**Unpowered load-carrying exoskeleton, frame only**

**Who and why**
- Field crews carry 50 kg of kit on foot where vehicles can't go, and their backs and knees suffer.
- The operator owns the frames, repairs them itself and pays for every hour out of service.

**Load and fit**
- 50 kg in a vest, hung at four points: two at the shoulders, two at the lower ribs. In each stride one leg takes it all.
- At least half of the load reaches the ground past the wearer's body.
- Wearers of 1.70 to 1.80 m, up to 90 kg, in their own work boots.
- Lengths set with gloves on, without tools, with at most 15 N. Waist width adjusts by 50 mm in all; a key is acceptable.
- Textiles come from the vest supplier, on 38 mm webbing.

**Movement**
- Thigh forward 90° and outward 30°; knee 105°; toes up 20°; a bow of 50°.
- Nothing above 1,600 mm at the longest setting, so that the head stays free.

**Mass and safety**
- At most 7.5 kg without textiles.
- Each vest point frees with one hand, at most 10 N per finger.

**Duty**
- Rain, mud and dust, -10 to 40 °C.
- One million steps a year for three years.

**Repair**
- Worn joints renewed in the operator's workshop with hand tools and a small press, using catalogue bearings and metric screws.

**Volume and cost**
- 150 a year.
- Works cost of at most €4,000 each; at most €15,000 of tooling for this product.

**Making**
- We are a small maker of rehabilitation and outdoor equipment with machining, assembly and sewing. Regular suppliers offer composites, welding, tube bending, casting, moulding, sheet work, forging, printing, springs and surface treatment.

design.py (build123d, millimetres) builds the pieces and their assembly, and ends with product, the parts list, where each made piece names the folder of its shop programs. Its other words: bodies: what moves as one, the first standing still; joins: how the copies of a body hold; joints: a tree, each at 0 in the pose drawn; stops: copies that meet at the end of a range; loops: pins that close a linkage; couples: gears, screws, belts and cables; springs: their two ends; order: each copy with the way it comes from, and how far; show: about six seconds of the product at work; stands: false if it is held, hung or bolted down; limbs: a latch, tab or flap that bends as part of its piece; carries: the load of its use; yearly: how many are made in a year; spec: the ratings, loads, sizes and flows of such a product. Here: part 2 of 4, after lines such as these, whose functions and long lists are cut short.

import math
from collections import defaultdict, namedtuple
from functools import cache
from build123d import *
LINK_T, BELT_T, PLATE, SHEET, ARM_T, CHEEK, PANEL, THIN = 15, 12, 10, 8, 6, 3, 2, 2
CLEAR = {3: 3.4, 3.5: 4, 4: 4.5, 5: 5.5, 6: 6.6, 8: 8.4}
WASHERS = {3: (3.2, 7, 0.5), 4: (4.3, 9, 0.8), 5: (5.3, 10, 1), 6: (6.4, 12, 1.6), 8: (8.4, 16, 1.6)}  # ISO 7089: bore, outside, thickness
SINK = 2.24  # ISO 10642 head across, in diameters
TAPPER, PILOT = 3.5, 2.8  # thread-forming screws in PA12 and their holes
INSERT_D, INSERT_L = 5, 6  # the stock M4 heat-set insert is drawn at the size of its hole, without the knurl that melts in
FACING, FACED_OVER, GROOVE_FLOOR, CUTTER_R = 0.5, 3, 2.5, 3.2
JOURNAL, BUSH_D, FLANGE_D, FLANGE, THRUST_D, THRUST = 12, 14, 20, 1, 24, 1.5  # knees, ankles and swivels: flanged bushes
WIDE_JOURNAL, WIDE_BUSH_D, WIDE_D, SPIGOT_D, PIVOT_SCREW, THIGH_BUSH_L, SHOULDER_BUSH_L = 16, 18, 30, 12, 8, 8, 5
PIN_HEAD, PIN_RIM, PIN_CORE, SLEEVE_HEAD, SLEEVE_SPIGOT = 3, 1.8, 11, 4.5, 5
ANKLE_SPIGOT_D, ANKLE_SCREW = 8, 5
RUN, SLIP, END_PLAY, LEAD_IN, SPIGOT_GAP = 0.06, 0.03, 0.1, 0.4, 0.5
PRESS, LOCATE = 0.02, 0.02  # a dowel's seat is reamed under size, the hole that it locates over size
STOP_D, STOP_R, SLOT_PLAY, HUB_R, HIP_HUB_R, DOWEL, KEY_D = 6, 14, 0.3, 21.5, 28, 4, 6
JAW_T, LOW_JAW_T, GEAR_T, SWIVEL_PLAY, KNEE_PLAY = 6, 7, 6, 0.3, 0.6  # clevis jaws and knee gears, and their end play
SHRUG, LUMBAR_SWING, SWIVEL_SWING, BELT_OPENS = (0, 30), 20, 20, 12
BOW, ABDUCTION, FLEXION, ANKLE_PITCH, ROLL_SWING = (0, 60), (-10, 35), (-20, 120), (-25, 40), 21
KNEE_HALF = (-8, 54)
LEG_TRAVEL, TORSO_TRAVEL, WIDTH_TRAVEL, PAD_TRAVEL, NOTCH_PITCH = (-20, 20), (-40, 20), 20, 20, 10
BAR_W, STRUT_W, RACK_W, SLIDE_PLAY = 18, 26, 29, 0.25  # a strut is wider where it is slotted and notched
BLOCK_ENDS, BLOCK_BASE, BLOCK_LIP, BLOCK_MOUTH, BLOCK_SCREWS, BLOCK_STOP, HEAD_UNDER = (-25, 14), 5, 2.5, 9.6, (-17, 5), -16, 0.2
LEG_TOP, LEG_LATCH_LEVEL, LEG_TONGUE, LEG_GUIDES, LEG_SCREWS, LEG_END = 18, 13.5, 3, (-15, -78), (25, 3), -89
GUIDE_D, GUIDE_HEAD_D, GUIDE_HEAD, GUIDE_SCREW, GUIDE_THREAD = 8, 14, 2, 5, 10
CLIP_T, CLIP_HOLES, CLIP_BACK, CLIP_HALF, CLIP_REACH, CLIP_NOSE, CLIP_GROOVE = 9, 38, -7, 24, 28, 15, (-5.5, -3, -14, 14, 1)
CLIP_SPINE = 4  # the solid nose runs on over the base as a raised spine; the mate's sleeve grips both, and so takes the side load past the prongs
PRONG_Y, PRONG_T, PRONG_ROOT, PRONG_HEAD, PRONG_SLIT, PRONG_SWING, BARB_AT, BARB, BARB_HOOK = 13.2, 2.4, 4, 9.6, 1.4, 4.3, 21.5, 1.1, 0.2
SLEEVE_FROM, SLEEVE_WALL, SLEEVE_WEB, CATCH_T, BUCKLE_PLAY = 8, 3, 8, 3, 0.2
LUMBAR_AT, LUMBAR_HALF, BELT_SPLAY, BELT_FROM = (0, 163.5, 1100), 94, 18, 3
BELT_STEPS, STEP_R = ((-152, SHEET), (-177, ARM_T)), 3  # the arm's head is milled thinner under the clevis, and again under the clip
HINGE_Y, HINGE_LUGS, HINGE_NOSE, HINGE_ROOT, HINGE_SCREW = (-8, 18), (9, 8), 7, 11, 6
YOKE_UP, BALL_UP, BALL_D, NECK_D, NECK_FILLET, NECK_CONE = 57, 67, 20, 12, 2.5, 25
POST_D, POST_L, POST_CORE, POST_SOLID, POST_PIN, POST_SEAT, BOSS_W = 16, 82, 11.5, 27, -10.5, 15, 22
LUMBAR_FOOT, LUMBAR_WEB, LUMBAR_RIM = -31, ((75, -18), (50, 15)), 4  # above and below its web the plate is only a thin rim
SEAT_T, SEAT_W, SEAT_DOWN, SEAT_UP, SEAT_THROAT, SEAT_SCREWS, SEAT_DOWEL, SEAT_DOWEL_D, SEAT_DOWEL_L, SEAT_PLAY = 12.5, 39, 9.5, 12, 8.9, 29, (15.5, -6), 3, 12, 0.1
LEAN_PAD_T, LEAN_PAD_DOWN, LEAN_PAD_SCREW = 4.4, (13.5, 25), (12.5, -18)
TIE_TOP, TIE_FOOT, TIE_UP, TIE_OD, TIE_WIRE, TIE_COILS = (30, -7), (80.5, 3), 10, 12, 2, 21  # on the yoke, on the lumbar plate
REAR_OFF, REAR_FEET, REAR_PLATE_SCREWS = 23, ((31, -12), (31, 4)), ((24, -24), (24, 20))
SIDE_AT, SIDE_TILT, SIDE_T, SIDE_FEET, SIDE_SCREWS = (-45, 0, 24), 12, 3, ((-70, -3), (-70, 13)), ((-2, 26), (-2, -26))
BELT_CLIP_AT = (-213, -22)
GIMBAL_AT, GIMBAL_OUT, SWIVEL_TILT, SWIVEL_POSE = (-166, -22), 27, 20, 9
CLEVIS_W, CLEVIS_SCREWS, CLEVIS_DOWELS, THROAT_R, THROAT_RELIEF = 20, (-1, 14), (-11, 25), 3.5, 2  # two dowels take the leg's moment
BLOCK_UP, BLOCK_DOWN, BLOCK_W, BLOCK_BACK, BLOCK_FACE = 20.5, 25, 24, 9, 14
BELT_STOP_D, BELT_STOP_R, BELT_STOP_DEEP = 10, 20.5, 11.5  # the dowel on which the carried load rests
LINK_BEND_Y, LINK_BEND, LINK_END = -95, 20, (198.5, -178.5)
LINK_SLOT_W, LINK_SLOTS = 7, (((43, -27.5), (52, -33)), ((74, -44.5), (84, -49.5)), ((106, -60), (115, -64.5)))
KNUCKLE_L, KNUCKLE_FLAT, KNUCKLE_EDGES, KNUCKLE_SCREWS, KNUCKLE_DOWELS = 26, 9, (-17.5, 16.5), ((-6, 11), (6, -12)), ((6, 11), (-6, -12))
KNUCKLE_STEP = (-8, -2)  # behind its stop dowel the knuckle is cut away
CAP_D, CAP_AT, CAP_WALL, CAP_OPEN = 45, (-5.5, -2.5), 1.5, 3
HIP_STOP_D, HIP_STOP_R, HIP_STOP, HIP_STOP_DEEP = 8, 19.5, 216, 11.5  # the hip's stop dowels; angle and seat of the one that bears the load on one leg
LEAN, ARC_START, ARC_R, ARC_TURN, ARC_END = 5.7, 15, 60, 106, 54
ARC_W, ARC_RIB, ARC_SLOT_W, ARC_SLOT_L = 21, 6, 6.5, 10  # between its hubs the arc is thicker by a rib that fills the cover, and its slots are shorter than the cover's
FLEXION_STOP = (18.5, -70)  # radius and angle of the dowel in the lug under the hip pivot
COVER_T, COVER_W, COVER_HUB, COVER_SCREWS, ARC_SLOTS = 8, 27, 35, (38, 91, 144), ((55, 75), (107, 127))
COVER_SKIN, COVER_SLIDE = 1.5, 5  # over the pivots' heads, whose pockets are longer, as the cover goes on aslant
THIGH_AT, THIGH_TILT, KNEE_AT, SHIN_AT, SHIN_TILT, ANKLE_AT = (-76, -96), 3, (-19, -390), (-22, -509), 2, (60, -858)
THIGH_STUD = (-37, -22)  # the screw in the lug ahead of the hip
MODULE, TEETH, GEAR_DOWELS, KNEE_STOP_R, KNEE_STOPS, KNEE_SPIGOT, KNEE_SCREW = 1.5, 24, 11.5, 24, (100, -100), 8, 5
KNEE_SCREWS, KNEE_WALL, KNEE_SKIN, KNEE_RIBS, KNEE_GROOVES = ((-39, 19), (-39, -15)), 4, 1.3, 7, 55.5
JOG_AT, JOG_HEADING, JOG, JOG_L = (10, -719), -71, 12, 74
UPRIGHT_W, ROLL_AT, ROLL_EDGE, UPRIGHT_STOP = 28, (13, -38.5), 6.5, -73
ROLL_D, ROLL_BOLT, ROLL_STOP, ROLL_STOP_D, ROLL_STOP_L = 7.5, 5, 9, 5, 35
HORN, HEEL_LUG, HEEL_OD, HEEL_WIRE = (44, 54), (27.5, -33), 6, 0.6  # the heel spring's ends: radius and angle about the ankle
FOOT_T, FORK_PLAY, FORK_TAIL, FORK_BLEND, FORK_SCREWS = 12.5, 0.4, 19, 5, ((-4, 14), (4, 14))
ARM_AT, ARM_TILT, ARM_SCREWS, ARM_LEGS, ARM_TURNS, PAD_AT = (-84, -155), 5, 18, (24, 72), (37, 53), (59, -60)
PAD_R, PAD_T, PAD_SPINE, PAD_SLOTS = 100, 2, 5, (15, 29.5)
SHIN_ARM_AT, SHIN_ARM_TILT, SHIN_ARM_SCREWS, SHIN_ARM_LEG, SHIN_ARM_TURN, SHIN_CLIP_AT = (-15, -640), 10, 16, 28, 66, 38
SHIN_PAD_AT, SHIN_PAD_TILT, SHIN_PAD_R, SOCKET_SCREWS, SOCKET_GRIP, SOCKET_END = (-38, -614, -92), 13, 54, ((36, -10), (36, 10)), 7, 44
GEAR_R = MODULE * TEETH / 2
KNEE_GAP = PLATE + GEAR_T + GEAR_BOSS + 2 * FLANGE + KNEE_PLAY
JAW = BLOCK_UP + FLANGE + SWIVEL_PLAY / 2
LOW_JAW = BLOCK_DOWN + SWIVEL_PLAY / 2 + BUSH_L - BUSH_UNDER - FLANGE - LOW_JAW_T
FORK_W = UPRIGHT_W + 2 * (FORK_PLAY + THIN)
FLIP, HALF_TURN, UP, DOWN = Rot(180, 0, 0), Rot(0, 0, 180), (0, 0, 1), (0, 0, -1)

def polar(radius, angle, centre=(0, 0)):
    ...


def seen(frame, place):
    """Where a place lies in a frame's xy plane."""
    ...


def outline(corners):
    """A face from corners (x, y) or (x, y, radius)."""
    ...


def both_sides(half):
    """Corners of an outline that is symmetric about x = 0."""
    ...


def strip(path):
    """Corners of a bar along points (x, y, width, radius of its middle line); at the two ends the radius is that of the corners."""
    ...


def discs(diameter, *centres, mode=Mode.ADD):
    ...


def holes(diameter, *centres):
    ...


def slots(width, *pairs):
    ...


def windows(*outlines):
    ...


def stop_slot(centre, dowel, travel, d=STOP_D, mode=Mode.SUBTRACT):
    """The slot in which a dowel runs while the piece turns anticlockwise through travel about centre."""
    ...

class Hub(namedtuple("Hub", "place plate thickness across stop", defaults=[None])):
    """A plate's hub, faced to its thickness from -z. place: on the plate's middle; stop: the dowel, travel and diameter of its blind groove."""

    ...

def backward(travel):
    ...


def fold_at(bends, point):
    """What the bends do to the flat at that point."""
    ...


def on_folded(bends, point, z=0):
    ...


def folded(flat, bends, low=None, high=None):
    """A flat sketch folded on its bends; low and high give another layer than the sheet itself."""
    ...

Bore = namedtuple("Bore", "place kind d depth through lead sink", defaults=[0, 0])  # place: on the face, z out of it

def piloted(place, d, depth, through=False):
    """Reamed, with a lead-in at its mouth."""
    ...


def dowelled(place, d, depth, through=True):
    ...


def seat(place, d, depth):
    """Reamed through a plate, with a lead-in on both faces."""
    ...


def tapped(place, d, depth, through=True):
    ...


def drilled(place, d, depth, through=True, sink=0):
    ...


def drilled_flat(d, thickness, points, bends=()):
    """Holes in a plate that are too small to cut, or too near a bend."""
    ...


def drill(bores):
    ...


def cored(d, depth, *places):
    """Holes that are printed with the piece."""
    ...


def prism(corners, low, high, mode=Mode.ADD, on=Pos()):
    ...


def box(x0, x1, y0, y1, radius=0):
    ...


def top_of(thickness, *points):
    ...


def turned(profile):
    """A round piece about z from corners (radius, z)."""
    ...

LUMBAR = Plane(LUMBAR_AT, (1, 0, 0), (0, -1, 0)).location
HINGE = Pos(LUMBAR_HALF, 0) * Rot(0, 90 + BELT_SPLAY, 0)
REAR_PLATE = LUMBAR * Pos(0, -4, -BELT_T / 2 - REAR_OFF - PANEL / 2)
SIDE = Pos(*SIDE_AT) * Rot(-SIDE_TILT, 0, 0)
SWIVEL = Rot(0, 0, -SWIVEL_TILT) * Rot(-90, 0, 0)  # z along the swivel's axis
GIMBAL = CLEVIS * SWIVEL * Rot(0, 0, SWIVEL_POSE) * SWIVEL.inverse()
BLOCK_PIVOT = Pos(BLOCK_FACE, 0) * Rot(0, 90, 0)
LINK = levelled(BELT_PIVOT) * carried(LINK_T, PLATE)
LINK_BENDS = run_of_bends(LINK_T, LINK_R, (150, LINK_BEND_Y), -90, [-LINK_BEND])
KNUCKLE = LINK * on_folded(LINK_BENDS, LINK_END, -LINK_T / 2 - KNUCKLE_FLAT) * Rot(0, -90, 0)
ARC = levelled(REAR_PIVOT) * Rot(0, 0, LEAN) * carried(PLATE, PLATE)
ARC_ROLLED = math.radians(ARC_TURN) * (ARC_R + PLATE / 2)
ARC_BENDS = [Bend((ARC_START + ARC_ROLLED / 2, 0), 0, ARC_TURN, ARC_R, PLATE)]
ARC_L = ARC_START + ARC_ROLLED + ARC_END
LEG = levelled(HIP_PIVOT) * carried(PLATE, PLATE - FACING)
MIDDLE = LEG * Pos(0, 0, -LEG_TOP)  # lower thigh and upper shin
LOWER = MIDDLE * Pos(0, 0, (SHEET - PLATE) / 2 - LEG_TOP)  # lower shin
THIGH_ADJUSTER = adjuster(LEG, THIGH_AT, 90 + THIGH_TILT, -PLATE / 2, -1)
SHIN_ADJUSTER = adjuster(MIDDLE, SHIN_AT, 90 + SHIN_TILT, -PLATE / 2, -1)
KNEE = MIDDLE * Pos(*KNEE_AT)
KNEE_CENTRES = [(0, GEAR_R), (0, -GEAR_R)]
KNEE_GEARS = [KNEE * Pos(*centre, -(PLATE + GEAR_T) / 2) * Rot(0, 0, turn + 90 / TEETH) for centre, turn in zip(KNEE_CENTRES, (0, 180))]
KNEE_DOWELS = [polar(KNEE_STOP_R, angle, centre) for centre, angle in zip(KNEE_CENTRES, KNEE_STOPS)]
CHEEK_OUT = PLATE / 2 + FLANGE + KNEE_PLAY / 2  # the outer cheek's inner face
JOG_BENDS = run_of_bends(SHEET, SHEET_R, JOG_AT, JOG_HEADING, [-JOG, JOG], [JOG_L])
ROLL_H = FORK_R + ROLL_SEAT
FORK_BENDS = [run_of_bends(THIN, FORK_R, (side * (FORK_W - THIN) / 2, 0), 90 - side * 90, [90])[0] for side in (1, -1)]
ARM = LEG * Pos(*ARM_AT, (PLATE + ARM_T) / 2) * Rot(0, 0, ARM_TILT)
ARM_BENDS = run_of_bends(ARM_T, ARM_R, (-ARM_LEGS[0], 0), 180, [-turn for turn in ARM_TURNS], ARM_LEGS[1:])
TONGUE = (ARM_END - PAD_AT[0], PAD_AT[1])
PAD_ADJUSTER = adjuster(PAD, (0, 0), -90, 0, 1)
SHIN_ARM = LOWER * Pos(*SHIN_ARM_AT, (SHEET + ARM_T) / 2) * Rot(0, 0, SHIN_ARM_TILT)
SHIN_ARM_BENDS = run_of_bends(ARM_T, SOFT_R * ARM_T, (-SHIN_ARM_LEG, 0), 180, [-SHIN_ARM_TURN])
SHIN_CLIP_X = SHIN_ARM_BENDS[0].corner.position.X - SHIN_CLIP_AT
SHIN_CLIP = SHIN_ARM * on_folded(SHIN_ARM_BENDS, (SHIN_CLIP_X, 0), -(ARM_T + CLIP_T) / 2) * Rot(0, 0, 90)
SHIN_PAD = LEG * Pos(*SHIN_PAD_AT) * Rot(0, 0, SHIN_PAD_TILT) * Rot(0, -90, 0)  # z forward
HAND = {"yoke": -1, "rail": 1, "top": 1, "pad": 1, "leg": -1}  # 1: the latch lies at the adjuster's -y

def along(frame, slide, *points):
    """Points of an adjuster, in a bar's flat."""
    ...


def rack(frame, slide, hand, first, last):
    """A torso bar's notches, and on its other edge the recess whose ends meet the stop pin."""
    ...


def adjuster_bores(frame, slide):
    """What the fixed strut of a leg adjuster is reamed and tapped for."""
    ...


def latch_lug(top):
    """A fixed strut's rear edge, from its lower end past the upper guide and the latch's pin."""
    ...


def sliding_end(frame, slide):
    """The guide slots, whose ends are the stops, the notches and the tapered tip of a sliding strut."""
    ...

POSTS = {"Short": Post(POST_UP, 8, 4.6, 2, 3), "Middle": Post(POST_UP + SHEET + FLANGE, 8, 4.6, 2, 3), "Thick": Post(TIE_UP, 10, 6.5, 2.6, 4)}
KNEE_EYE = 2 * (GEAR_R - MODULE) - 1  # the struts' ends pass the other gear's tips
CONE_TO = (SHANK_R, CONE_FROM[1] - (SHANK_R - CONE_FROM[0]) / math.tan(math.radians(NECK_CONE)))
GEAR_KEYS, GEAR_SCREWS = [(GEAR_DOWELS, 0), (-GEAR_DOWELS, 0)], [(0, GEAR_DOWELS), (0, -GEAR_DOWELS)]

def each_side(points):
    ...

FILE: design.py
def flat_lumbar_plate():
    """Each wing ends in a fork, whose root is relieved above and below the stop."""
    low, high, end, root, relief = HINGE_Y[0] - SLIP, HINGE_Y[1] + SLIP, LUMBAR_HALF + HINGE_NOSE, LUMBAR_HALF - HINGE_ROOT, 2 * CUTTER_R + 0.2
    fork = [(end, HINGE_Y[0] - HINGE_LUGS[0], 1), (end, low), (root, low, CUTTER_R), (root, low + relief, CUTTER_R), (root + 7, low + relief), (root + 7, high - relief),
            (root, high - relief, CUTTER_R), (root, high, CUTTER_R), (end, high), (end, HINGE_Y[1] + HINGE_LUGS[1], 1)]
    with BuildSketch() as flat:
        add(outline(both_sides([(0, LUMBAR_FOOT, 120), (45, -23, 60), (68, fork[0][1], 20), *fork, (77, fork[-1][1], 10), (64, 19, 20), (42, 12, 8), (27, 29, 2), (16, POST_SEAT, 4)])))
        for side in (1, -1):
            slots(7, ((side * 16, -21), (side * 16, -14)))
    return flat.sketch


HINGE_AXES = [Pos(side * LUMBAR_HALF, 0) * Rot(-90, 0, 0) for side in (1, -1)]
LUMBAR_BORES = [*(tapped(p, POSTS["Thick"].screw, BELT_T) for p in top_of(BELT_T, *each_side([TIE_FOOT]))), *drilled_flat(CLEAR[3.5], BELT_T, each_side(REAR_FEET)),
                *drilled_flat(6, BELT_T, each_side([(27, 19.5)])), *drilled_flat(8, BELT_T, each_side([(19, 4), (44, -8), (58, 3)])),
                piloted(Pos(0, POST_PIN, -BELT_T / 2) * FLIP, DOWEL - PRESS, BELT_T + BOSS_W / 2, True),
                piloted(Pos(0, POST_SEAT, BELT_T / 2) * Rot(-90, 0, 0), POST_D, POST_SEAT - LUMBAR_FOOT, True),
                *(drilled(axis * Pos(0, 0, HINGE_Y[1] + HINGE_LUGS[1]), HINGE_SCREW + 0.1, HINGE_LUGS[1]) for axis in HINGE_AXES),
                *(tapped(axis * Pos(0, 0, HINGE_Y[0] - HINGE_LUGS[0]) * FLIP, HINGE_SCREW, HINGE_LUGS[0]) for axis in HINGE_AXES)]


def lumbar_rims():
    return [box(-half, half, *sorted((edge, edge + math.copysign(22, edge))), 9) for half, edge in LUMBAR_WEB]


@cache
def make_lumbar_plate():
    with BuildPart() as part:
        extrude(flat_lumbar_plate(), BELT_T / 2, both=True)
        for rim in lumbar_rims():
            prism(rim, -BELT_T, BELT_T / 2 - LUMBAR_RIM, Mode.SUBTRACT)
        with BuildPart():
            with BuildSketch(Plane.XZ) as boss:
                discs(BOSS_W, (0, BELT_T / 2))
                add(outline(box(-BOSS_W, BOSS_W, BELT_T / 2 - LUMBAR_RIM, BELT_T / 2)))
                fillet(boss.vertices().filter_by(lambda corner: abs(corner.X) < BOSS_W - 1 and corner.Y > BELT_T / 2 - 1), STEP_R)
                split(bisect_by=Plane.XZ.offset(LUMBAR_RIM - BELT_T / 2), keep=Keep.BOTTOM)
            extrude(amount=-LUMBAR_FOOT, both=True)
            extrude(flat_lumbar_plate(), BOSS_W, both=True, mode=Mode.INTERSECT)
        for hinge, way in ((HINGE, 1), (Pos(-LUMBAR_HALF, 0) * Rot(0, -90 - BELT_SPLAY, 0), -1)):
            for turn in (0, BELT_OPENS):  # the tongue lies on one of these two facets at each end of its range
                prism(box(-20, 20, HINGE_Y[0] + CUTTER_R + 2, HINGE_Y[1] - CUTTER_R - 2), -BELT_T / 2 - SLIP, BELT_T, Mode.SUBTRACT, hinge * Rot(0, way * turn, 0))
        drill(LUMBAR_BORES)
    return part.part


def flat_lean_pad():
    (top, bottom), (x, y) = LEAN_PAD_DOWN, LEAN_PAD_SCREW
    with BuildSketch() as flat:
        add(outline(both_sides([(10, -bottom, 3), (x + 4.5, y - 2.5, 4), (x + 4.5, -top, 4)])))
    return flat.sketch


LEAN_PAD_BORES = [drilled(place, CLEAR[3], LEAN_PAD_T, sink=SINK * 3 + 2 * HEAD_UNDER) for place in top_of(LEAN_PAD_T, *each_side([LEAN_PAD_SCREW]))]


@cache
def make_lean_pad():
    with BuildPart() as part:
        extrude(flat_lean_pad(), LEAN_PAD_T / 2, both=True)
        drill(LEAN_PAD_BORES)
    return part.part


def clip_holes(place):
    return [seen(Pos(), place * Pos(0, side * CLIP_HOLES / 2)) for side in (1, -1)]


def flat_belt_arm(spare=0):
    """spare: what the laser leaves on the tongue's two edges for the mill."""
    nose, low, high = BELT_FROM + HINGE_NOSE, HINGE_Y[0] - spare, HINGE_Y[1] + spare
    with BuildSketch() as flat:
        add(outline([(-218, -47, 4), (-155, -48, 5), (-150, -19, 20), (-125, -8, 30), (nose, HINGE_Y[0]), (nose, HINGE_Y[1]), (-12, HINGE_Y[1], 60), (-156, 23, 25), (-184, 4, 15), (-218, 3, 4)]))
        if spare:
            add(outline(box(-nose, nose, low, high)))
        windows(box(-208, -176, -41, -3, 6), [(-150, 14, 7), (-150, -3, 7), (-127, 2, 5), (-127, 13, 5)])
    return flat.sketch


BELT_BORES = [*(seat(Pos(*GIMBAL_AT) * Pos(0, y, SHEET / 2), KEY_D + LOCATE, SHEET) for y in CLEVIS_DOWELS), *drilled_flat(CLEAR[6], SHEET, [(GIMBAL_AT[0], GIMBAL_AT[1] + y) for y in CLEVIS_SCREWS]),
              *(tapped(p, 4, ARM_T) for p in top_of(ARM_T, *clip_holes(Pos(*BELT_CLIP_AT)))), *drilled_flat(CLEAR[3.5], BELT_T, SIDE_FEET),
              *drilled_flat(12, BELT_T, [(-54, 5.5), (-89, 6)]), *drilled_flat(9, BELT_T, [(-110, 6.5)]),
              drilled(Pos(BELT_FROM, HINGE_Y[1]) * Rot(-90, 0, 0), HINGE_SCREW + 0.1, HINGE_Y[1] - HINGE_Y[0])]


@cache
def make_belt_arm():
    with BuildPart() as part:
        extrude(flat_belt_arm(), BELT_T / 2, both=True)
        for x, thickness in BELT_STEPS:
            for face in (Rot(90, 0, 0), Rot(-90, 0, 0)):
                prism([(x - 80, thickness / 2), (x, thickness / 2, STEP_R), (x, BELT_T), (x - 80, BELT_T)], -60, 60, Mode.SUBTRACT, face)
        drill(BELT_BORES)
    return part.part


def flat_rear_plate():
    with BuildSketch() as flat:
        RectangleRounded(176, 92, 8)
        slots(4, *[((x - 17, y), (x + 17, y)) for x in (-57, 0, 57) for y in (36, -36)], *[((x - 17, 11), (x + 17, 11)) for x in (-57, 57)])  # for 38 mm webbing
        holes(CLEAR[3.5], *[seen(REAR_PLATE, LUMBAR * Pos(side * x, y)) for x, y in REAR_PLATE_SCREWS for side in (1, -1)])
    return flat.sketch


@cache
def make_rear_plate():
    with BuildPart() as part:
        extrude(flat_rear_plate(), PANEL / 2, both=True)
    return part.part


def flat_side_plate():
    with BuildSketch() as flat:
        add(outline([(-60, 44, 8), (-60, -8, 6), (20, -42, 30), (68, -40, 10), (68, 37.5, 9)]))
        slots(4, ((-46, 35), (-12, 35)), ((20, 32), (54, 32)), ((20, -31), (54, -31)), ((-46, 18), (-12, 18)), ((20, -10), (54, -10)))  # for 38 mm webbing
        holes(CLEAR[4], *SIDE_SCREWS)
    return flat.sketch


@cache
def make_side_plate():
    with BuildPart() as part:
        extrude(flat_side_plate(), PANEL / 2, both=True)
    return part.part


@cache
def make_rear_bracket():
    """Holds the rear belt plate off the lumbar plate; z = 0 is the face on the lumbar plate."""
    with BuildPart() as part:
        with BuildSketch(Plane.XY.offset(-REAR_OFF)):
            add(outline(box(-36, 36, -30, -8, 4)))
        extrude(amount=2.5)
        for side in (1, -1):
            prism([(side * x, y, 3) for x, y in ((19, -30), (30, -30), (36, -19), (36, 10), (29, 25), (19, 25), (19, 16), (26, 9), (26, -13), (19, -20))], -REAR_OFF, 5 - REAR_OFF)
            with Locations(*[(side * x, y, -REAR_OFF) for x, y in REAR_PLATE_SCREWS]):
                Cylinder(4.5, 13, align=(Align.CENTER, Align.CENTER, Align.MIN))
            with Locations(*[(side * x, y) for x, y in REAR_FEET]):
                Cylinder(4.8, REAR_OFF, align=(Align.CENTER, Align.CENTER, Align.MAX))
            cored(PILOT, 11, *[Pos(side * x, y) for x, y in REAR_FEET])
            cored(PILOT, 11.5, *[Pos(side * x, y, -REAR_OFF) * FLIP for x, y in REAR_PLATE_SCREWS])
    return part.part


@cache
def make_side_bracket():
    """Leans the side belt plate on the belt arm; drawn in the belt arm's frame."""
    x = SIDE_FEET[0][0]
    with BuildPart() as part:
        with BuildSketch(Plane.XY.offset(BELT_T / 2)):
            add(outline(box(x - 5, x + 5, -8, 18, 3)))
        extrude(amount=SIDE_AT[2] + 10)
        split(bisect_by=Plane(SIDE).offset(-PANEL / 2), keep=Keep.BOTTOM)
        prism([(-10, -33, 4), (6, -33, 4), (6, 33, 4), (-10, 33, 4), (-10, 16, 3), (-28, 16), (-28, -6), (-10, -6, 3)], -PANEL / 2 - SIDE_T, -PANEL / 2, on=SIDE)
        cored(CLEAR[4], 5, *[SIDE * Pos(*point, -PANEL / 2) for point in SIDE_SCREWS])
        cored(7, 14, Pos(x, 5, BELT_T / 2) * FLIP)
        cored(PILOT, 11.5, *[Pos(*point, BELT_T / 2) * FLIP for point in SIDE_FEET])
    return part.part


NOSE_HALF = PRONG_Y - PRONG_T - PRONG_SLIT


@cache
def make_clip():
    """The sprung half of a side-release buckle, for the vest, the belt or the shin pad. The mates on vest and belt are sewn to their webbing, with the shin socket's mouth"""
    inner, tip = PRONG_Y - PRONG_T, PRONG_Y + BARB
    with BuildPart() as part:
        with BuildSketch():
            add(outline([(CLIP_BACK, 0), (CLIP_BACK, CLIP_HALF, 2), (4, CLIP_HALF, 3), (CLIP_NOSE - 1, tip + 2.5, 1), (CLIP_NOSE - 1, PRONG_Y), (CLIP_NOSE, inner), (CLIP_NOSE, 0)]))
            windows(box(PRONG_ROOT, CLIP_REACH, PRONG_Y, PRONG_Y + PRONG_SLIT, 0.6), box(PRONG_ROOT, CLIP_REACH, NOSE_HALF, inner, 0.6))
            add(outline([(PRONG_ROOT, inner), (CLIP_NOSE + 0.5, inner), (CLIP_NOSE + 3, PRONG_HEAD, 2), (CLIP_REACH, PRONG_HEAD, 1), (CLIP_REACH, PRONG_Y - 1.2, 1.5), (BARB_AT + 1.5, tip, 2),
                         (BARB_AT - BARB_HOOK, tip), (BARB_AT, PRONG_Y), (PRONG_ROOT, PRONG_Y)]))
            mirror(about=Plane.XZ)
        extrude(amount=CLIP_T / 2, both=True)
        prism(box(CLIP_BACK, CLIP_NOSE, -NOSE_HALF, NOSE_HALF), -CLIP_T / 2 - CLIP_SPINE, 0)
        prism(box(*CLIP_GROOVE), -CLIP_T, 1 - CLIP_T / 2 - CLIP_SPINE, Mode.SUBTRACT)
        for side in (1, -1):  # the prongs pass clear of the plate
            relief = [(PRONG_ROOT + 1, inner - PRONG_SLIT / 2), (CLIP_NOSE + 0.5, inner - PRONG_SLIT / 2), (CLIP_NOSE + 0.5, 0), (CLIP_REACH + 1, 0), (CLIP_REACH + 1, CLIP_HALF), (CLIP_NOSE, CLIP_HALF),
                      (CLIP_NOSE, PRONG_Y + PRONG_SLIT / 2), (PRONG_ROOT + 1, PRONG_Y + PRONG_SLIT / 2)]
            prism([(x, side * y) for x, y in relief], CLIP_T / 2 - 0.4, CLIP_T, Mode.SUBTRACT)
        cored(CLEAR[4], CLIP_T + 1, *top_of(CLIP_T, *clip_holes(Pos())))
    return part.part


SEAT_OUTLINE = both_sides([(SEAT_W / 2, -SEAT_DOWN, 3), (SEAT_W / 2, 5, 4), (8, SEAT_UP, 6)])
SEAT_FLARE = math.tan(math.radians(LUMBAR_SWING + NECK_CONE))
SEAT_CONE = (Vector(*CONE_TO).dot(Vector(*polar(1, NECK_CONE))) + 0.05) * math.hypot(1, SEAT_FLARE)  # the mouth's radius, carried on to the ball's centre
SEAT_KNEE = (SEAT_THROAT - SEAT_CONE) / SEAT_FLARE  # where the throat, which clears the neck's fillet, meets the cone
SEAT_HOLES, SEAT_DOWELS = each_side([(SEAT_SCREWS / 2, 0)]), each_side([SEAT_DOWEL])
SEAT_BORES = [*(drilled(Pos(*point), CLEAR[5], SEAT_T) for point in SEAT_HOLES), *(dowelled(Pos(*point), SEAT_DOWEL_D, SEAT_DOWEL_L / 2 + 0.3, False) for point in SEAT_DOWELS)]


@cache
def make_ball_seat():
    """One of two equal halves, dowelled together, hard anodised and greased; the mouth's cone stops the post's neck to the sides and backward."""
    out = SEAT_DOWN + 1
    with BuildPart() as part:
        with BuildSketch():
            add(outline(SEAT_OUTLINE))
        extrude(amount=-SEAT_T)
        Sphere(BALL_D / 2 + SEAT_PLAY, mode=Mode.SUBTRACT)
        add(Rot(90, 0, 90) * turned([(0, 0), (SEAT_THROAT, 0), (SEAT_THROAT, SEAT_KNEE), (SEAT_CONE + SEAT_FLARE * out, out), (0, out)]), mode=Mode.SUBTRACT)
        drill(SEAT_BORES)
    return part.part


# ---------------------------------------------------------------- hip
def slanted(out, up):
    """A point given square to and along the swivel's axis."""
    return seen(Pos(), Rot(0, 0, -SWIVEL_TILT) * Pos(out, up))


def on_slant(x, up):
    """Where a face square to the swivel's axis meets an upright one."""
    return x, (up - x * math.sin(math.radians(SWIVEL_TILT))) / math.cos(math.radians(SWIVEL_TILT))


SPINE = BLOCK_BACK * math.cos(math.radians(SWIVEL_SWING)) + BLOCK_W / 2 * math.sin(math.radians(SWIVEL_SWING))  # it stops the block's rear edges
# The throat's upper corner is cut back, clear of the bush's flange
CLEVIS_OUTLINE = [(*on_slant(-GIMBAL_OUT, -LOW_JAW - LOW_JAW_T), 3), (*slanted(11, -LOW_JAW - LOW_JAW_T), 1), (*slanted(11, -LOW_JAW), 1), (*slanted(-SPINE, -LOW_JAW), THROAT_R),
                  (*slanted(-SPINE, JAW - 12), 10), (*slanted(-SPINE - THROAT_RELIEF, JAW), THROAT_R), (*slanted(11, JAW), 0.8), (*slanted(11, JAW + JAW_T), 2),
                  (*slanted(-16, JAW + JAW_T), 6), (-GIMBAL_OUT, max(CLEVIS_DOWELS) + KEY_D, 1)]
CLEVIS_BACK = [[Pos(-GIMBAL_OUT, y) * Rot(0, -90, 0) for y in row] for row in (CLEVIS_SCREWS, CLEVIS_DOWELS)]
CLEVIS_BORES = [seat(SWIVEL * Pos(0, 0, JAW + JAW_T), BUSH_D, JAW + JAW_T + LOW_JAW + LOW_JAW_T), tapped(CLEVIS_BACK[0][0], 6, 14.5), tapped(CLEVIS_BACK[0][1], 6, 12, False),
                *(dowelled(place, KEY_D, KEY_D, False) for place in CLEVIS_BACK[1])]


@cache
def make_clevis():
    with BuildPart() as part:
        with BuildSketch():
            add(outline(CLEVIS_OUTLINE))
        extrude(amount=CLEVIS_W / 2, both=True)
        drill(CLEVIS_BORES)
    return part.part


BLOCK_OUTLINE = [(*slanted(-BLOCK_BACK, -BLOCK_DOWN), 2.5), (*on_slant(BLOCK_FACE, -BLOCK_DOWN), 2), (*on_slant(BLOCK_FACE, BLOCK_UP), 1), (*slanted(-BLOCK_BACK, BLOCK_UP), 1)]
BLOCK_DOWEL = BLOCK_PIVOT * Pos(0, -BELT_STOP_R)
BLOCK_BORES = [seat(SWIVEL * Pos(0, 0, BLOCK_UP), JOURNAL, BLOCK_UP + BLOCK_DOWN), piloted(BLOCK_PIVOT, SPIGOT_D, SLEEVE_SPIGOT + SPIGOT_GAP),
               drilled(BLOCK_PIVOT, CLEAR[PIVOT_SCREW], BLOCK_FACE - 2), dowelled(BLOCK_DOWEL, BELT_STOP_D, BELT_STOP_DEEP, False)]


@cache
def make_swivel_block():
    with BuildPart() as part:
        with BuildSketch():
            add(outline(BLOCK_OUTLINE))
        extrude(amount=BLOCK_W / 2, both=True)
        drill(BLOCK_BORES)
    return part.part


KNUCKLE_SIDE = [[Pos(KNUCKLE_FLAT, y, z) * Rot(0, 90, 0) for z, y in row] for row in (KNUCKLE_SCREWS, KNUCKLE_DOWELS)]
LINK_HOLES = [[(LINK_END[0] - z, LINK_END[1] + y) for z, y in row] for row in (KNUCKLE_SCREWS, KNUCKLE_DOWELS)]
LINK_HUB = Hub(Pos(), LINK_T, PLATE, 72, (seen(LINK, GIMBAL * BLOCK_DOWEL), backward(BOW), BELT_STOP_D))


def flat_drop_link():
    front, rear, foot, hub = LINK_END[0] - KNUCKLE_L / 2 + 0.5, LINK_END[0] + KNUCKLE_L / 2, LINK_END[1] + KNUCKLE_EDGES[0], WIDE_D / 2
    with BuildSketch() as flat:
        add(outline([(-hub, hub, hub), (-hub, -30, 16), (21, -31, 30), (45, -43, 60), (134, -84.5, 150), (front, -137, 40), (front, foot, 6), (rear, foot, 6), (rear, -158, 60), (203, -127, 50), (142, -65, 170),
                     (55, -23.5, 80), (25, hub, 25)]))
    return flat.sketch


def link_slots():
    with BuildSketch() as flat:
        for a, b in LINK_SLOTS:
            SlotCenterPoint((Vector(*a) + Vector(*b)) / 2, b, LINK_SLOT_W)
    return flat.sketch


LINK_BORES = [LINK_HUB.seat(WIDE_BUSH_D), *drilled_flat(CLEAR[6], LINK_T, LINK_HOLES[0], LINK_BENDS),
              *(seat(on_folded(LINK_BENDS, point, LINK_T / 2), KEY_D + LOCATE, LINK_T) for point in LINK_HOLES[1])]


@cache
def make_drop_link():
    with BuildPart() as part:
        add(folded(flat_drop_link(), LINK_BENDS))
        LINK_HUB.mill()
        extrude(link_slots(), LINK_T, both=True, mode=Mode.SUBTRACT)
        drill(LINK_BORES)
    return part.part


KNUCKLE_STOP = polar(HIP_STOP_R, HIP_STOP)
KNUCKLE_OUTLINE = [(KNUCKLE_FLAT, KNUCKLE_EDGES[1], 1), (-9, KNUCKLE_EDGES[1], 12), (-27, -19, 7), (KNUCKLE_FLAT, KNUCKLE_EDGES[0], 1)]

KNUCKLE_BORES = [piloted(Pos(0, 0, KNUCKLE_L / 2), SPIGOT_D, SLEEVE_SPIGOT + SPIGOT_GAP), tapped(Pos(0, 0, KNUCKLE_L / 2), PIVOT_SCREW, KNUCKLE_L),
                 dowelled(Pos(*KNUCKLE_STOP, KNUCKLE_L / 2), HIP_STOP_D, HIP_STOP_DEEP, False),
                 *(tapped(place, 6, 12, False) for place in KNUCKLE_SIDE[0]), *(dowelled(place, KEY_D, 8, False) for place in KNUCKLE_SIDE[1])]


@cache
def make_hip_knuckle():
    with BuildPart() as part:
        with BuildSketch():
            add(outline(KNUCKLE_OUTLINE))
        extrude(amount=KNUCKLE_L / 2, both=True)
        prism(box(-CAP_D, KNUCKLE_STEP[0], -CAP_D, CAP_D), -KNUCKLE_L, KNUCKLE_STEP[1], Mode.SUBTRACT)
        drill(KNUCKLE_BORES)
    return part.part


CAP_BACK = -KNUCKLE_L / 2 - CAP_WALL


@cache
def make_hip_cap():
    """Drawn round a left knuckle; only the right hip carries one."""
    with BuildPart() as part:
        with BuildSketch(Plane.XY.offset(CAP_BACK)):
            discs(CAP_D, CAP_AT)
            holes(CLEAR[PIVOT_SCREW], (0, 0))
        extrude(amount=KNUCKLE_L + CAP_WALL - 0.5)
        fillet(part.faces().sort_by(Axis.Z)[0].outer_wire().edges(), 2)
        extrude(Pos(0, 0, -KNUCKLE_L / 2) * Face(outline(KNUCKLE_OUTLINE).outer_wire().offset_2d(0.3)), KNUCKLE_L, UP, mode=Mode.SUBTRACT)
        cored(CAP_D - 2 * CAP_WALL, KNUCKLE_L, Pos(*CAP_AT, KNUCKLE_L / 2))
        prism(box(CAP_OPEN, CAP_D, -CAP_D, CAP_D), -KNUCKLE_L / 2, KNUCKLE_L, Mode.SUBTRACT)
    return part.part


ARC_FRONT = on_folded(ARC_BENDS, (ARC_L, 0))
HIP_DOWEL = polar(*FLEXION_STOP)
ARC_HUB = Hub(Pos(), PLATE, PLATE, WIDE_D, (seen(ARC, KNUCKLE * Pos(*KNUCKLE_STOP)), ABDUCTION, HIP_STOP_D))
ARC_HUBS = [(Pos(), [(-HIP_HUB_R, -15, 12), (10, -15, 30), (34, -ARC_W / 2, 20), (46, -ARC_W / 2), (46, ARC_W / 2), (34, ARC_W / 2, 20), (10, 15, 30), (-HIP_HUB_R, 16, 10)]),
            (ARC_FRONT, [(-48, -ARC_W / 2), (-38, -ARC_W / 2, 20), (-11, -14, 8), (0, HIP_DOWEL[1] - 6.5, 6), (13.5, HIP_DOWEL[1] - 6.5, 6.5), (13.5, 14, 13), (-14, 14, 30), (-38, ARC_W / 2, 20), (-48, ARC_W / 2)])]
ARC_VENTS = [on_folded(ARC_BENDS, ((a + b) / 2, 0)) for a, b in ARC_SLOTS]


def arc_plan(rib, ends=(-HIP_HUB_R - 0.5, ARC_L + 14)):
    """The arc from above, as corners (x, z, radius)."""
    def at(along, z, radius=0, on=0):
        spot = (on_folded(ARC_BENDS, (along, 0), z) * Pos(on, 0)).position
        return spot.X, spot.Z, radius

    def corner(along, z):
        radius, left = ARC_R + PLATE / 2 - z, ARC_TURN * (1 - (along - ARC_START) / ARC_ROLLED)
        return at(along, z, radius, radius * math.tan(math.radians(left / 2)))

    face, (start, end), full = PLATE / 2, ends, ARC_START + 16
    ribbed = [at(0, face, 10, WIDE_D / 2 + 4.5), at(full, face + rib, 3, -2), corner(full, face + rib), at(ARC_L - 20, face + rib, 3), at(ARC_L - 12, face, 10)]
    return [at(end, face), at(end, -face), corner(ARC_START, -face), at(start, -face), at(start, face), *(ribbed if rib else [corner(ARC_START, face)])]


ARC_BORES = [ARC_HUB.seat(WIDE_BUSH_D), seat(ARC_FRONT * Pos(0, 0, PLATE / 2), SPIGOT_D, PLATE), dowelled(ARC_FRONT * Pos(*HIP_DOWEL, PLATE / 2), STOP_D, PLATE),
             *(tapped(on_folded(ARC_BENDS, (x, 0), PLATE / 2 + ARC_RIB), 3, 7, False) for x in COVER_SCREWS)]


@cache
def make_hip_arc():
    upright = Rot(90, 0, 0)
    with BuildPart() as part:
        for frame, corners in ARC_HUBS:
            prism(corners, -PLATE, PLATE, on=frame)
        prism(arc_plan(0), -HIP_HUB_R, HIP_HUB_R, Mode.INTERSECT, upright)
        prism(arc_plan(ARC_RIB, (0, ARC_L)), -ARC_W / 2, ARC_W / 2, on=upright)
        for frame in ARC_VENTS:
            with BuildSketch(frame):
                SlotCenterToCenter(ARC_SLOT_L, ARC_SLOT_W)
            extrude(amount=PLATE + ARC_RIB, both=True, mode=Mode.SUBTRACT)
        ARC_HUB.mill()
        drill(ARC_BORES)
    return part.part


@cache
def make_hip_cover():
    """Pads the arc's inner side and covers the rear pivot; drawn in the arc's frame."""
    with BuildSketch() as flat:
        half = [(-COVER_HUB / 2 - 3, COVER_HUB / 2, COVER_HUB / 2 - 1), (ARC_START - 3, COVER_HUB / 2, 12), (COVER_SCREWS[0], COVER_W / 2, 40), (ARC_L + COVER_W / 2, COVER_W / 2, COVER_W / 2 - 1)]
        add(outline([*half, *((x, -y, r) for x, y, r in reversed(half))]))
    with BuildSketch() as vents:
        for a, b in ARC_SLOTS:
            SlotCenterPoint(((a + b) / 2, 0), (b, 0), 7)
    with BuildPart() as part:
        add(folded(flat.sketch, ARC_BENDS, PLATE / 2, PLATE / 2 + COVER_T))
        rim = [on_folded(ARC_BENDS, tuple(point)[:2], PLATE / 2 + COVER_T).position for point in flat.wire().positions([k / 400 for k in range(400)])]
        fillet([edge for edge in part.edges() if all(min((edge.position_at(t) - point).length for point in rim) < 0.8 for t in (0, 0.5, 1))], 4)
        for vent in vents.faces():
            add(folded(vent, ARC_BENDS, PLATE / 2 - 1, PLATE / 2 + COVER_T + 1), mode=Mode.SUBTRACT)
        add(folded(outline(box(ARC_START - 3, ARC_L - 5, -ARC_W / 2 - SLOT_PLAY, ARC_W / 2 + SLOT_PLAY, 2)), ARC_BENDS, PLATE / 2 - 1, PLATE / 2 + ARC_RIB), mode=Mode.SUBTRACT)
        deep, front = COVER_T - COVER_SKIN, ARC_FRONT * HALF_TURN
        for frame, across, depth in ((Pos(), WIDE_D + 1, THRUST + PIN_RIM + 1.5), (Pos(), WIDE_D - 5, deep), (front, WASHERS[PIVOT_SCREW][1] + 1.5, deep)):
            with BuildSketch(frame * Pos(COVER_SLIDE / 2, 0, PLATE / 2 - 1)):
                SlotCenterToCenter(COVER_SLIDE, across)
            extrude(amount=depth + 1, mode=Mode.SUBTRACT)
        cored(5, COVER_T + 1, *[on_folded(ARC_BENDS, (x, 0), PLATE / 2 + COVER_T) for x in (-7, ARC_L)])
        heads = [on_folded(ARC_BENDS, (x, 0), PLATE / 2 + COVER_T) for x in COVER_SCREWS]
        cored(SINK * 3, 0, *heads)
        drill([drilled(place, CLEAR[3], COVER_T, sink=SINK * 3) for place in heads])
    return part.part


# ---------------------------------------------------------------- thigh, knee and shin
THIGH_HUB = Hub(Pos(), PLATE, PLATE - FACING, WIDE_D + FACED_OVER, (seen(LEG, ARC * ARC_FRONT * Pos(*HIP_DOWEL)), backward(FLEXION)))


def flat_upper_thigh():
    lower = along(LEG, THIGH_ADJUSTER, (30, -14, 60), (-12, -STRUT_W / 2, 30), (-36, -STRUT_W / 2, 10), (-45, -18, 8), (-73, -18, 8), (LEG_END, -6, 5), *latch_lug(34))
    (x, y), hub = THIGH_STUD, FLEXION_STOP[0] + STOP_D
    with BuildSketch() as flat:
        add(outline([(hub, 16, 14), (-49, 18, 50), (-92, -19, 55), *lower, (-62, -33, 35), (x - 9, -17, 4), (x - 5, y - 5.5, 4), (x + 5, y - 5.5, 4), (x + 12, -18, 3), (-13, -hub, 18), (hub, -hub, hub)]))
        slots(9, ((-28, 2), (-38, 1)), ((-54, -2), (-62, -7.5)), ((-75, -23), (-78, -33)))
        windows(along(LEG, THIGH_ADJUSTER, (-31.5, -4.5, 4.2), (-31.5, 4.5, 4.2), (-69.5, 6.5, 5.5), (-69.5, -6, 5.5)))
    return flat.sketch


ARM_HOLES = [(0, ARM_SCREWS / 2), (0, -ARM_SCREWS / 2)]
UPPER_THIGH_BORES = [THIGH_HUB.seat(WIDE_BUSH_D), *adjuster_bores(LEG, THIGH_ADJUSTER), *(tapped(p, 5, PLATE) for p in top_of(PLATE, THIGH_STUD, *along(LEG, ARM, *ARM_HOLES)))]


@cache
def make_upper_thigh():
    with BuildPart() as part:
        extrude(flat_upper_thigh(), PLATE / 2, both=True)
        THIGH_HUB.mill()
        drill(UPPER_THIGH_BORES)
    return part.part


def knee_bores(k):
    """The seats of a strut's bush, of the dowels and screws that hold its gear, and of its stop pin. One strut serves both legs, so it is countersunk on both faces."""
    dowels, screws = (top_of(PLATE, *along(MIDDLE, KNEE_GEARS[k], *points)) for points in (GEAR_KEYS, GEAR_SCREWS))
    centre, stop = top_of(PLATE, *along(MIDDLE, KNEE, KNEE_CENTRES[k], KNEE_DOWELS[k]))
    return [seat(centre, BUSH_D, PLATE), dowelled(stop, STOP_D, PLATE), *(dowelled(p, DOWEL, PLATE) for p in dowels),
            *(Bore(p, "drill", CLEAR[3], PLATE, True, (SINK * 3 - CLEAR[3]) / 2 + HEAD_UNDER) for p in screws)]


def flat_lower_thigh():
    start, end = Vector(*along(MIDDLE, THIGH_ADJUSTER, (-116, 0))[0]), Vector(*along(MIDDLE, KNEE, (-6, 66))[0])
    with BuildSketch() as flat:
        add(outline(strip([*along(MIDDLE, THIGH_ADJUSTER, (15, 0, RACK_W, 4), (-116, 0, RACK_W, 90)), *along(MIDDLE, KNEE, (-6, 66, STRUT_W - 1, 80), (*KNEE_CENTRES[0], STRUT_W + 2, 0))])))
        discs(KNEE_EYE, *along(MIDDLE, KNEE, KNEE_CENTRES[0]))
        sliding_end(MIDDLE, THIGH_ADJUSTER)
        slots(8, *[[tuple(start + (end - start).normalized() * s) for s in (x, x + 24)] for x in (4, 43, 82)])
    return flat.sketch


LOWER_THIGH_BORES = knee_bores(0)


@cache
def make_lower_thigh():
    with BuildPart() as part:
        extrude(flat_lower_thigh(), PLATE / 2, both=True)
        drill(LOWER_THIGH_BORES)
    return part.part


def flat_upper_shin():
    lower = along(MIDDLE, SHIN_ADJUSTER, (45, 2 - STRUT_W / 2, 60), (-22, 1 - STRUT_W / 2, 60), (LEG_END, 3 - STRUT_W / 2, 9), *latch_lug(42))
    with BuildSketch() as flat:
        add(outline([*along(MIDDLE, KNEE, (14, -GEAR_R), (-14, -GEAR_R)), *lower]))
        discs(KNEE_EYE, *along(MIDDLE, KNEE, KNEE_CENTRES[1]))
        slots(9, ((-21.5, -446), (-22.5, -472)))
        slots(11, along(MIDDLE, SHIN_ADJUSTER, (-30, 0), (-64, 0)))
    return flat.sketch


UPPER_SHIN_BORES = knee_bores(1) + adjuster_bores(MIDDLE, SHIN_ADJUSTER)


@cache
def make_upper_shin():
    with BuildPart() as part:
        extrude(flat_upper_shin(), PLATE / 2, both=True)
        drill(UPPER_SHIN_BORES)
    return part.part


def flat_lower_shin():
    ankle = Pos(*ANKLE_AT)
    with BuildSketch() as flat:
        add(outline(strip([*along(LOWER, SHIN_ADJUSTER, (15, 0, RACK_W, 4), (-56, 0, RACK_W, 0), (-116, 0, STRUT_W - 2, 90)), (*polar(-45, JOG_HEADING, JOG_AT), 19, 150), (*ANKLE_AT, 11, 0)])))
        add(outline([(-2, -668), (30, -688, 10), (50, -689, 3), (49, -697, 3), (28, -697, 6), (6, -700)]))
        add(ankle * Rot(0, 0, HORN[1]) * outline([(0, -4), (HORN[0] + 4, -4, 3.5), (HORN[0] + 4, 4, 3.5), (0, 4)]))
        discs(26, ANKLE_AT)
        add(ankle * Rot(0, 0, UPRIGHT_STOP + sum(ANKLE_PITCH) / 2) * outline([(0, -12), (10, -20, 6), (HUB_R, -9.5, 12), (HUB_R, 9.5, 12), (10, 20, 6), (0, 12)]))
        sliding_end(LOWER, SHIN_ADJUSTER)
        slots(6, ((-7, -665), (-1, -683)))
        slots(6, ((14, -690), (22, -691)))
        stop_slot(ANKLE_AT, polar(STOP_R, UPRIGHT_STOP, ANKLE_AT), backward(ANKLE_PITCH))
    return flat.sketch


SHIN_ARM_HOLES = [(0, SHIN_ARM_SCREWS / 2), (0, -SHIN_ARM_SCREWS / 2)]
ANKLE_HUB = Hub(on_folded(JOG_BENDS, ANKLE_AT), SHEET, SHEET - FACING, THRUST_D + FACED_OVER)
LOWER_SHIN_BORES = [ANKLE_HUB.seat(BUSH_D), tapped(on_folded(JOG_BENDS, polar(*HORN, ANKLE_AT), SHEET / 2), 3, SHEET),
                    *(tapped(p, 4, SHEET) for p in top_of(SHEET, *along(LOWER, SHIN_ARM, *SHIN_ARM_HOLES)))]


@cache
def make_lower_shin():
    with BuildPart() as part:
        add(folded(flat_lower_shin(), JOG_BENDS))
        ANKLE_HUB.mill()
        drill(LOWER_SHIN_BORES)
    return part.part


KNEE_FRONT = [(-18, 52, 20), (-41, 38, 30), (-53, 3, 55), (-43, -33, 25), (-20, -52, 15)]


def flat_outer_cheek():
    with BuildSketch() as flat:
        add(outline([*KNEE_FRONT, (8, -51, 12), (26, -43, 12), (19, 0, 30), (26, 43, 12), (8, 51, 12)]))
        for centre, dowel, travel in zip(KNEE_CENTRES, KNEE_DOWELS, (KNEE_HALF, backward(KNEE_HALF))):
            stop_slot(centre, dowel, travel)
        holes(CLEAR[3.5], *KNEE_SCREWS)
        slots(19, ((-24, 30), (-24, 12)), ((-24, -11), (-24, -30)))
        slots(9, ((-42, 7), (-42, -3)))
    return flat.sketch


CHEEK_BORES = [seat(p, KNEE_SPIGOT, CHEEK) for p in top_of(CHEEK, *KNEE_CENTRES)]


@cache
def make_outer_cheek():
    with BuildPart() as part:
        extrude(flat_outer_cheek(), CHEEK / 2, both=True)
        drill(CHEEK_BORES)
    return part.part


def flat_inner_cheek():
    with BuildSketch() as flat:
        SlotCenterToCenter(2 * GEAR_R, FLANGE_D + 2, 90)
    return flat.sketch


@cache
def make_inner_cheek():
    with BuildPart() as part:
        extrude(flat_inner_cheek(), CHEEK / 2, both=True)
        drill(CHEEK_BORES)
    return part.part


@cache
def make_knee_housing():
    """Covers the gears toward the wearer and in front; drawn in the knee's frame."""
    cheek = CHEEK_OUT - KNEE_GAP  # the inner cheek's face toward the gears
    back, hub = cheek - CHEEK - KNEE_WALL, (8, 3)
    shell = outline([(-18, 50, 40), (-38, 36, 25), (-50, 3, 50), (-40, -32, 25), (-10, -51, 3), (-4, -48, 2), (-4, -11, 3), (4, -11, 3), (4, -46, 2), (18, -52, 5), (31, -40, 8), (33, -2, 3), (21, 0, 2), (20, 41, 2), (24, 46, 3), (22, 62, 6)])
    with BuildPart() as part:
        with BuildSketch(Plane.XY.offset(back)):
            add(shell)
        extrude(amount=CHEEK + KNEE_WALL - 0.5)
        chamfer(part.faces().sort_by(Axis.Z)[0].edges(), 1.5)
        prism([(-26, 47, 2), *KNEE_FRONT[1:4], (-27, -46, 2), (-23, -41, 2), (-32, -22, 20), (-32, 24, 20), (-23, 42, 1)], back + 3, CHEEK_OUT)
        with BuildSketch(Plane.XY.offset(back + KNEE_SKIN)):  # hollow behind the ribbed front
            add(shell)
            offset(amount=-KNEE_SKIN)
            discs(2 * (KNEE_GROOVES - KNEE_SKIN), hub, mode=Mode.INTERSECT)
            slots(8, *[((x, y), (x - 10, y)) for x, y in KNEE_SCREWS])
        extrude(amount=CHEEK_OUT - back, mode=Mode.SUBTRACT)
        with BuildSketch(Plane.XY.offset(back + KNEE_SKIN)):  # keeps fingers out of the mesh from behind
            add(outline([(9, 8), (9, -8), (18, -30), (25, -30, 2), (25, -6, 3), (19.5, -2), (19.5, 14)]))
            holes(MODULE * (TEETH + 4), *KNEE_CENTRES)
        extrude(amount=-PLATE / 2 - 0.6 - back - KNEE_SKIN)
        prism(box(-13, 13, -GEAR_R - 13, GEAR_R + 13, 12), cheek - CHEEK - 0.5, 0, Mode.SUBTRACT)
        cored(13.5, 5.2, *[Pos(*centre, cheek - CHEEK) for centre in KNEE_CENTRES])
        for k in range(KNEE_RIBS):
            groove = Pos(*hub) * Rot(0, 0, 153 + 9 * k) * Pos(KNEE_GROOVES, 0)
            prism([(0, 0, 1), (10.5, -4.5), (10.5, 4.5)], back - 1, CHEEK_OUT - 2, Mode.SUBTRACT, groove)
        cored(PILOT, 11.5, *[Pos(*point, CHEEK_OUT) for point in KNEE_SCREWS])
    return part.part


# ---------------------------------------------------------------- pads
def flat_thigh_arm():
    x, y = TONGUE
    first, second = (bend.at[0] for bend in ARM_BENDS)
    with BuildSketch() as flat:
        add(outline([(24, -21, 3), (24, -14, 3), (8, -5, 6), (6, 15, 5), (-6, 15, 5), (first - 8, 3, 8), (second + 8, -21, 8), (x - BAR_W / 2, -21, 8), (x - BAR_W / 2, y - 13, 2), (x + BAR_W / 2, y - 13, 2),
                     (x + BAR_W / 2, -32, 2), (second + 6, -32, 8), (first - 10, -11, 10), (first + 6, -14, 6), (6, -15, 4)]))
        holes(CLEAR[5], *ARM_HOLES)
        holes(7, (-1, 0))
        holes(WASHERS[GUIDE_SCREW][1] + 1, *along(ARM, THIGH_ADJUSTER, (LEG_GUIDES[1], 0)))
        holes(5, *[(x, y + up) for up in (-4, 8, 20, 31)])
        rack(ARM * fold_at(ARM_BENDS, TONGUE), PAD_ADJUSTER, HAND["pad"], 0, PAD_TRAVEL)
    return flat.sketch


@cache
def make_thigh_arm():
    with BuildPart() as part:
        add(folded(flat_thigh_arm(), ARM_BENDS))
    return part.part


def barrel(radius, axis_z):
    return Solid.make_cylinder(radius, 400, Plane((0, -200, axis_z), (0, 0, -1), (0, 1, 0)))


PAD_OUTLINE = both_sides([(48, -62, 42), (65, -18, 40), (63, 64, 22), (0, 69, 200)])


@cache
def make_thigh_pad():
    """z = 0 is the face of the spine, which carries the adjuster."""
    axis_z = -PAD_SPINE - PAD_R
    with BuildPart() as part:
        prism(PAD_OUTLINE, -50, 0)
        add(barrel(PAD_R + 1.5, axis_z), mode=Mode.INTERSECT)
        for y0, y1 in ((9, 59), (-55, 3)):
            field = Solid.extrude(Pos(0, 0, -50) * outline(both_sides([(44, -55, 36), (59, -16, 36), (58, 58, 17), (0, 62, 200)])), (0, 0, 50))
            add(field.cut(barrel(PAD_R, axis_z)).intersect(Solid.make_box(200, y1 - y0 + 4, 60, Plane((-100, y0 - 4 * (y0 < 0), -55)))), mode=Mode.SUBTRACT)
        prism(box(-8, 8, -63, 66, 2), -10, -1.5)
        prism(box(-14, 14, -12, 24, 3), -10, 0)
        add(barrel(PAD_R - PAD_T, axis_z), mode=Mode.SUBTRACT)
        for side in (1, -1):
            for angle, low in zip(PAD_SLOTS, (-47, -38)):
                for y0, y1 in ((12, 54), (low, -1)):  # for 38 mm webbing
                    prism(box(-2.2, 2.2, y0, y1, 2), PAD_R - 10, PAD_R + 5, Mode.SUBTRACT, Pos(0, 0, axis_z) * Rot(0, side * angle, 0))
        for y in (-56, -46, -36, -26, 32, 42, 52):
            prism(box(-4, 4, y - 1.5, y + 1.5, 1), -3, 0, Mode.SUBTRACT)
        cored(INSERT_D, 9, *[Pos(0, -x) for x in BLOCK_SCREWS])
    return part.part


def flat_shin_arm():
    end, bend = SHIN_CLIP_X - CLIP_HOLES / 2 - 6, SHIN_ARM_BENDS[0].at[0]
    with BuildSketch() as flat:
        add(outline([(7, -14, 4), (7, 14, 4), (-7, 14, 3), (bend + 9, 7.5, 2), (end, 7, 5), (end, -7, 5), (bend + 9, -7.5, 2), (-7, -14, 3)]))
        holes(CLEAR[4], *SHIN_ARM_HOLES)
    return flat.sketch


SHIN_ARM_BORES = [tapped(on_folded(SHIN_ARM_BENDS, point, ARM_T / 2), 4, ARM_T) for point in clip_holes(Pos(SHIN_CLIP_X, 0) * Rot(0, 0, 90))]


@cache
def make_shin_arm():
    with BuildPart() as part:
        add(folded(flat_shin_arm(), SHIN_ARM_BENDS))
        drill(SHIN_ARM_BORES)
    return part.part


SOCKET_FACE = -CLIP_T / 2 - CLIP_SPINE - BUCKLE_PLAY - SLEEVE_WALL


@cache
def make_shin_socket():
    """The shin clip's mating half, drawn in the clip's frame: a sleeve round its nose, with a channel for its spine. The barbs catch behind the sleeve's sides; finger and thumb reach them at its waist."""
    body, bar, mouth, channel = CLIP_REACH + 2 * BUCKLE_PLAY, PRONG_Y + BUCKLE_PLAY, CLIP_T / 2 + BUCKLE_PLAY, NOSE_HALF + BUCKLE_PLAY
    catch, front = BARB_AT - BUCKLE_PLAY - BARB_HOOK, CLIP_T / 2 + BUCKLE_PLAY + SLEEVE_WALL
    across = lambda half: [*half, *((c[0], -c[1], *c[2:]) for c in reversed(half))]
    with BuildPart() as part:
        with BuildSketch(Plane.XY.offset(SOCKET_FACE)):
            add(outline(across([(CLIP_BACK, bar, 2), (SLEEVE_FROM - 2, bar + 0.5, 4), (CLIP_NOSE - 2, bar + CATCH_T, 4), (catch - 0.5, bar + CATCH_T), (catch, bar), (BARB_AT + 2, 10, 2), (body + 3, 9, 2)])))
        extrude(amount=front - SOCKET_FACE)
        prism(across([(body, 11, 1), (body + 5, 22, 3), (SOCKET_END, 22, 3)]), SOCKET_FACE, SOCKET_FACE + SOCKET_GRIP)
        prism([(body, SOCKET_FACE), (SOCKET_END, SOCKET_FACE), (SOCKET_END, SOCKET_FACE + SOCKET_GRIP), (body + 3, front), (body, front)], -SLEEVE_WEB / 2, SLEEVE_WEB / 2, on=Rot(90, 0, 0))
        prism(across([(CLIP_BACK - 1, CLIP_HALF), (CLIP_NOSE, CLIP_HALF), (CLIP_NOSE, bar + 0.8), (CLIP_NOSE + 2, bar), (body, bar), (body, SLEEVE_WEB / 2, 1), (CLIP_NOSE, SLEEVE_WEB / 2, 1)]),
              -mouth, mouth, Mode.SUBTRACT)
        prism(box(CLIP_BACK - 1, CLIP_NOSE + BUCKLE_PLAY, -channel, channel), SOCKET_FACE + SLEEVE_WALL, -mouth, Mode.SUBTRACT)
        prism(box(CLIP_BACK - 1, SLEEVE_FROM, -CLIP_HALF, CLIP_HALF), 0, front + 1, Mode.SUBTRACT)
        cored(CLEAR[3.5], SOCKET_GRIP + 1, *[Pos(*point, SOCKET_FACE + SOCKET_GRIP) for point in SOCKET_SCREWS])
    return part.part


@cache
def make_shin_pad():
    """z = 0 is the ridge of its front; the boss at its outer side carries the socket."""
    socket = SHIN_PAD.inverse() * SHIN_CLIP
    with BuildPart() as part:
        prism(both_sides([(16, -76, 15), (29, -44, 40), (29, 2, 30), (47, 36, 8), (47, 70, 2), (0, 73, 300)]), -45, 5)
        add(barrel(SHIN_PAD_R, -SHIN_PAD_R), mode=Mode.INTERSECT)
        with BuildPart():  # a low rib across the waist and along both windows leads the straps' pull to the boss
            prism(both_sides([(11, -48, 2), (15, -9, 3), (26, -6, 4), (26, 14, 4), (16, 20, 4), (11, 55, 2)]), -45, 5)
            add(barrel(SHIN_PAD_R + PAD_T, -SHIN_PAD_R), mode=Mode.INTERSECT)
        prism(box(BARB_AT, SOCKET_END, -15, 15, 4), SOCKET_FACE - 17, SOCKET_FACE, on=socket)
        add(barrel(SHIN_PAD_R - PAD_T, -SHIN_PAD_R), mode=Mode.SUBTRACT)
        prism(box(-9, 9, 20, 67, 8.5), -20, 5, Mode.SUBTRACT)
        prism(box(-9, 9, -64, -11, 7), -20, 5, Mode.SUBTRACT)
        for side in (1, -1):
            for angle, y0, y1 in ((35, 25, 65), (21, -54, -14)):  # for 38 mm webbing
                prism(box(-2.2, 2.2, y0, y1, 2), SHIN_PAD_R - 8, SHIN_PAD_R + 1, Mode.SUBTRACT, Pos(0, 0, -SHIN_PAD_R) * Rot(0, side * angle, 0))
        cored(10, 8, socket * Pos(CLIP_REACH, 0, SOCKET_FACE))
        cored(PILOT, 10, *[socket * Pos(*point, SOCKET_FACE) for point in SOCKET_SCREWS])
    return part.part


# ---------------------------------------------------------------- ankle and foot
def flat_upright():
    left, bottom = ROLL_AT[0] - UPRIGHT_W / 2, ROLL_AT[1] - ROLL_EDGE
    with BuildSketch() as flat:
        add(outline([(-10.5, 10.5, 10), (-10, -7, 12), (left, -22, 6), (left, bottom, 3), (left + UPRIGHT_W, bottom, 3), (left + UPRIGHT_W, -22, 6), (28, -14, 8), (24, 0, 8), (10, 10.5, 12)]))
        slots(9, ((14.5, -1), (15, -19)))
    return flat.sketch


ROLL_FACE = Pos(ROLL_AT[0] + UPRIGHT_W / 2, ROLL_AT[1]) * Rot(0, 90, 0)
UPRIGHT_BORES = [seat(Pos(0, 0, PLATE / 2), ANKLE_SPIGOT_D, PLATE), dowelled(Pos(*polar(STOP_R, UPRIGHT_STOP), PLATE / 2), STOP_D, PLATE), tapped(Pos(*polar(*HEEL_LUG), PLATE / 2), 3, PLATE),
                 seat(ROLL_FACE, ROLL_D, UPRIGHT_W), dowelled(ROLL_FACE * Pos(0, ROLL_STOP), ROLL_STOP_D, UPRIGHT_W)]


@cache
def make_upright():
    with BuildPart() as part:
        extrude(flat_upright(), PLATE / 2, both=True)
        drill(UPRIGHT_BORES)
    return part.part


def flat_fork():
    """A dowel in the upright runs in the slots of both ears. The tail blends into the ears short of the bend lines."""
    pivot, web = FORK_BENDS[0].corner.position.X + THIN / 2 + ROLL_H, FORK_BENDS[0].start.position.X - 0.1
    tip = pivot + ROLL_STOP + 5
    with BuildSketch() as flat:
        add(outline(both_sides([(tip, -9, 5), (tip, 9, 5), (web, 9, FORK_BLEND), (web, FORK_TAIL, 4)])))
        holes(CLEAR[4], *FORK_SCREWS)
        for side in (1, -1):
            stop_slot((side * pivot, 0), (side * (pivot + ROLL_STOP), 0), (-ROLL_SWING, ROLL_SWING), ROLL_STOP_D)
    return flat.sketch


FORK_BORES = [drilled(Pos(FORK_W / 2, 0, THIN / 2 + ROLL_H) * Rot(0, 90, 0), ROLL_BOLT + 0.1, FORK_W)]
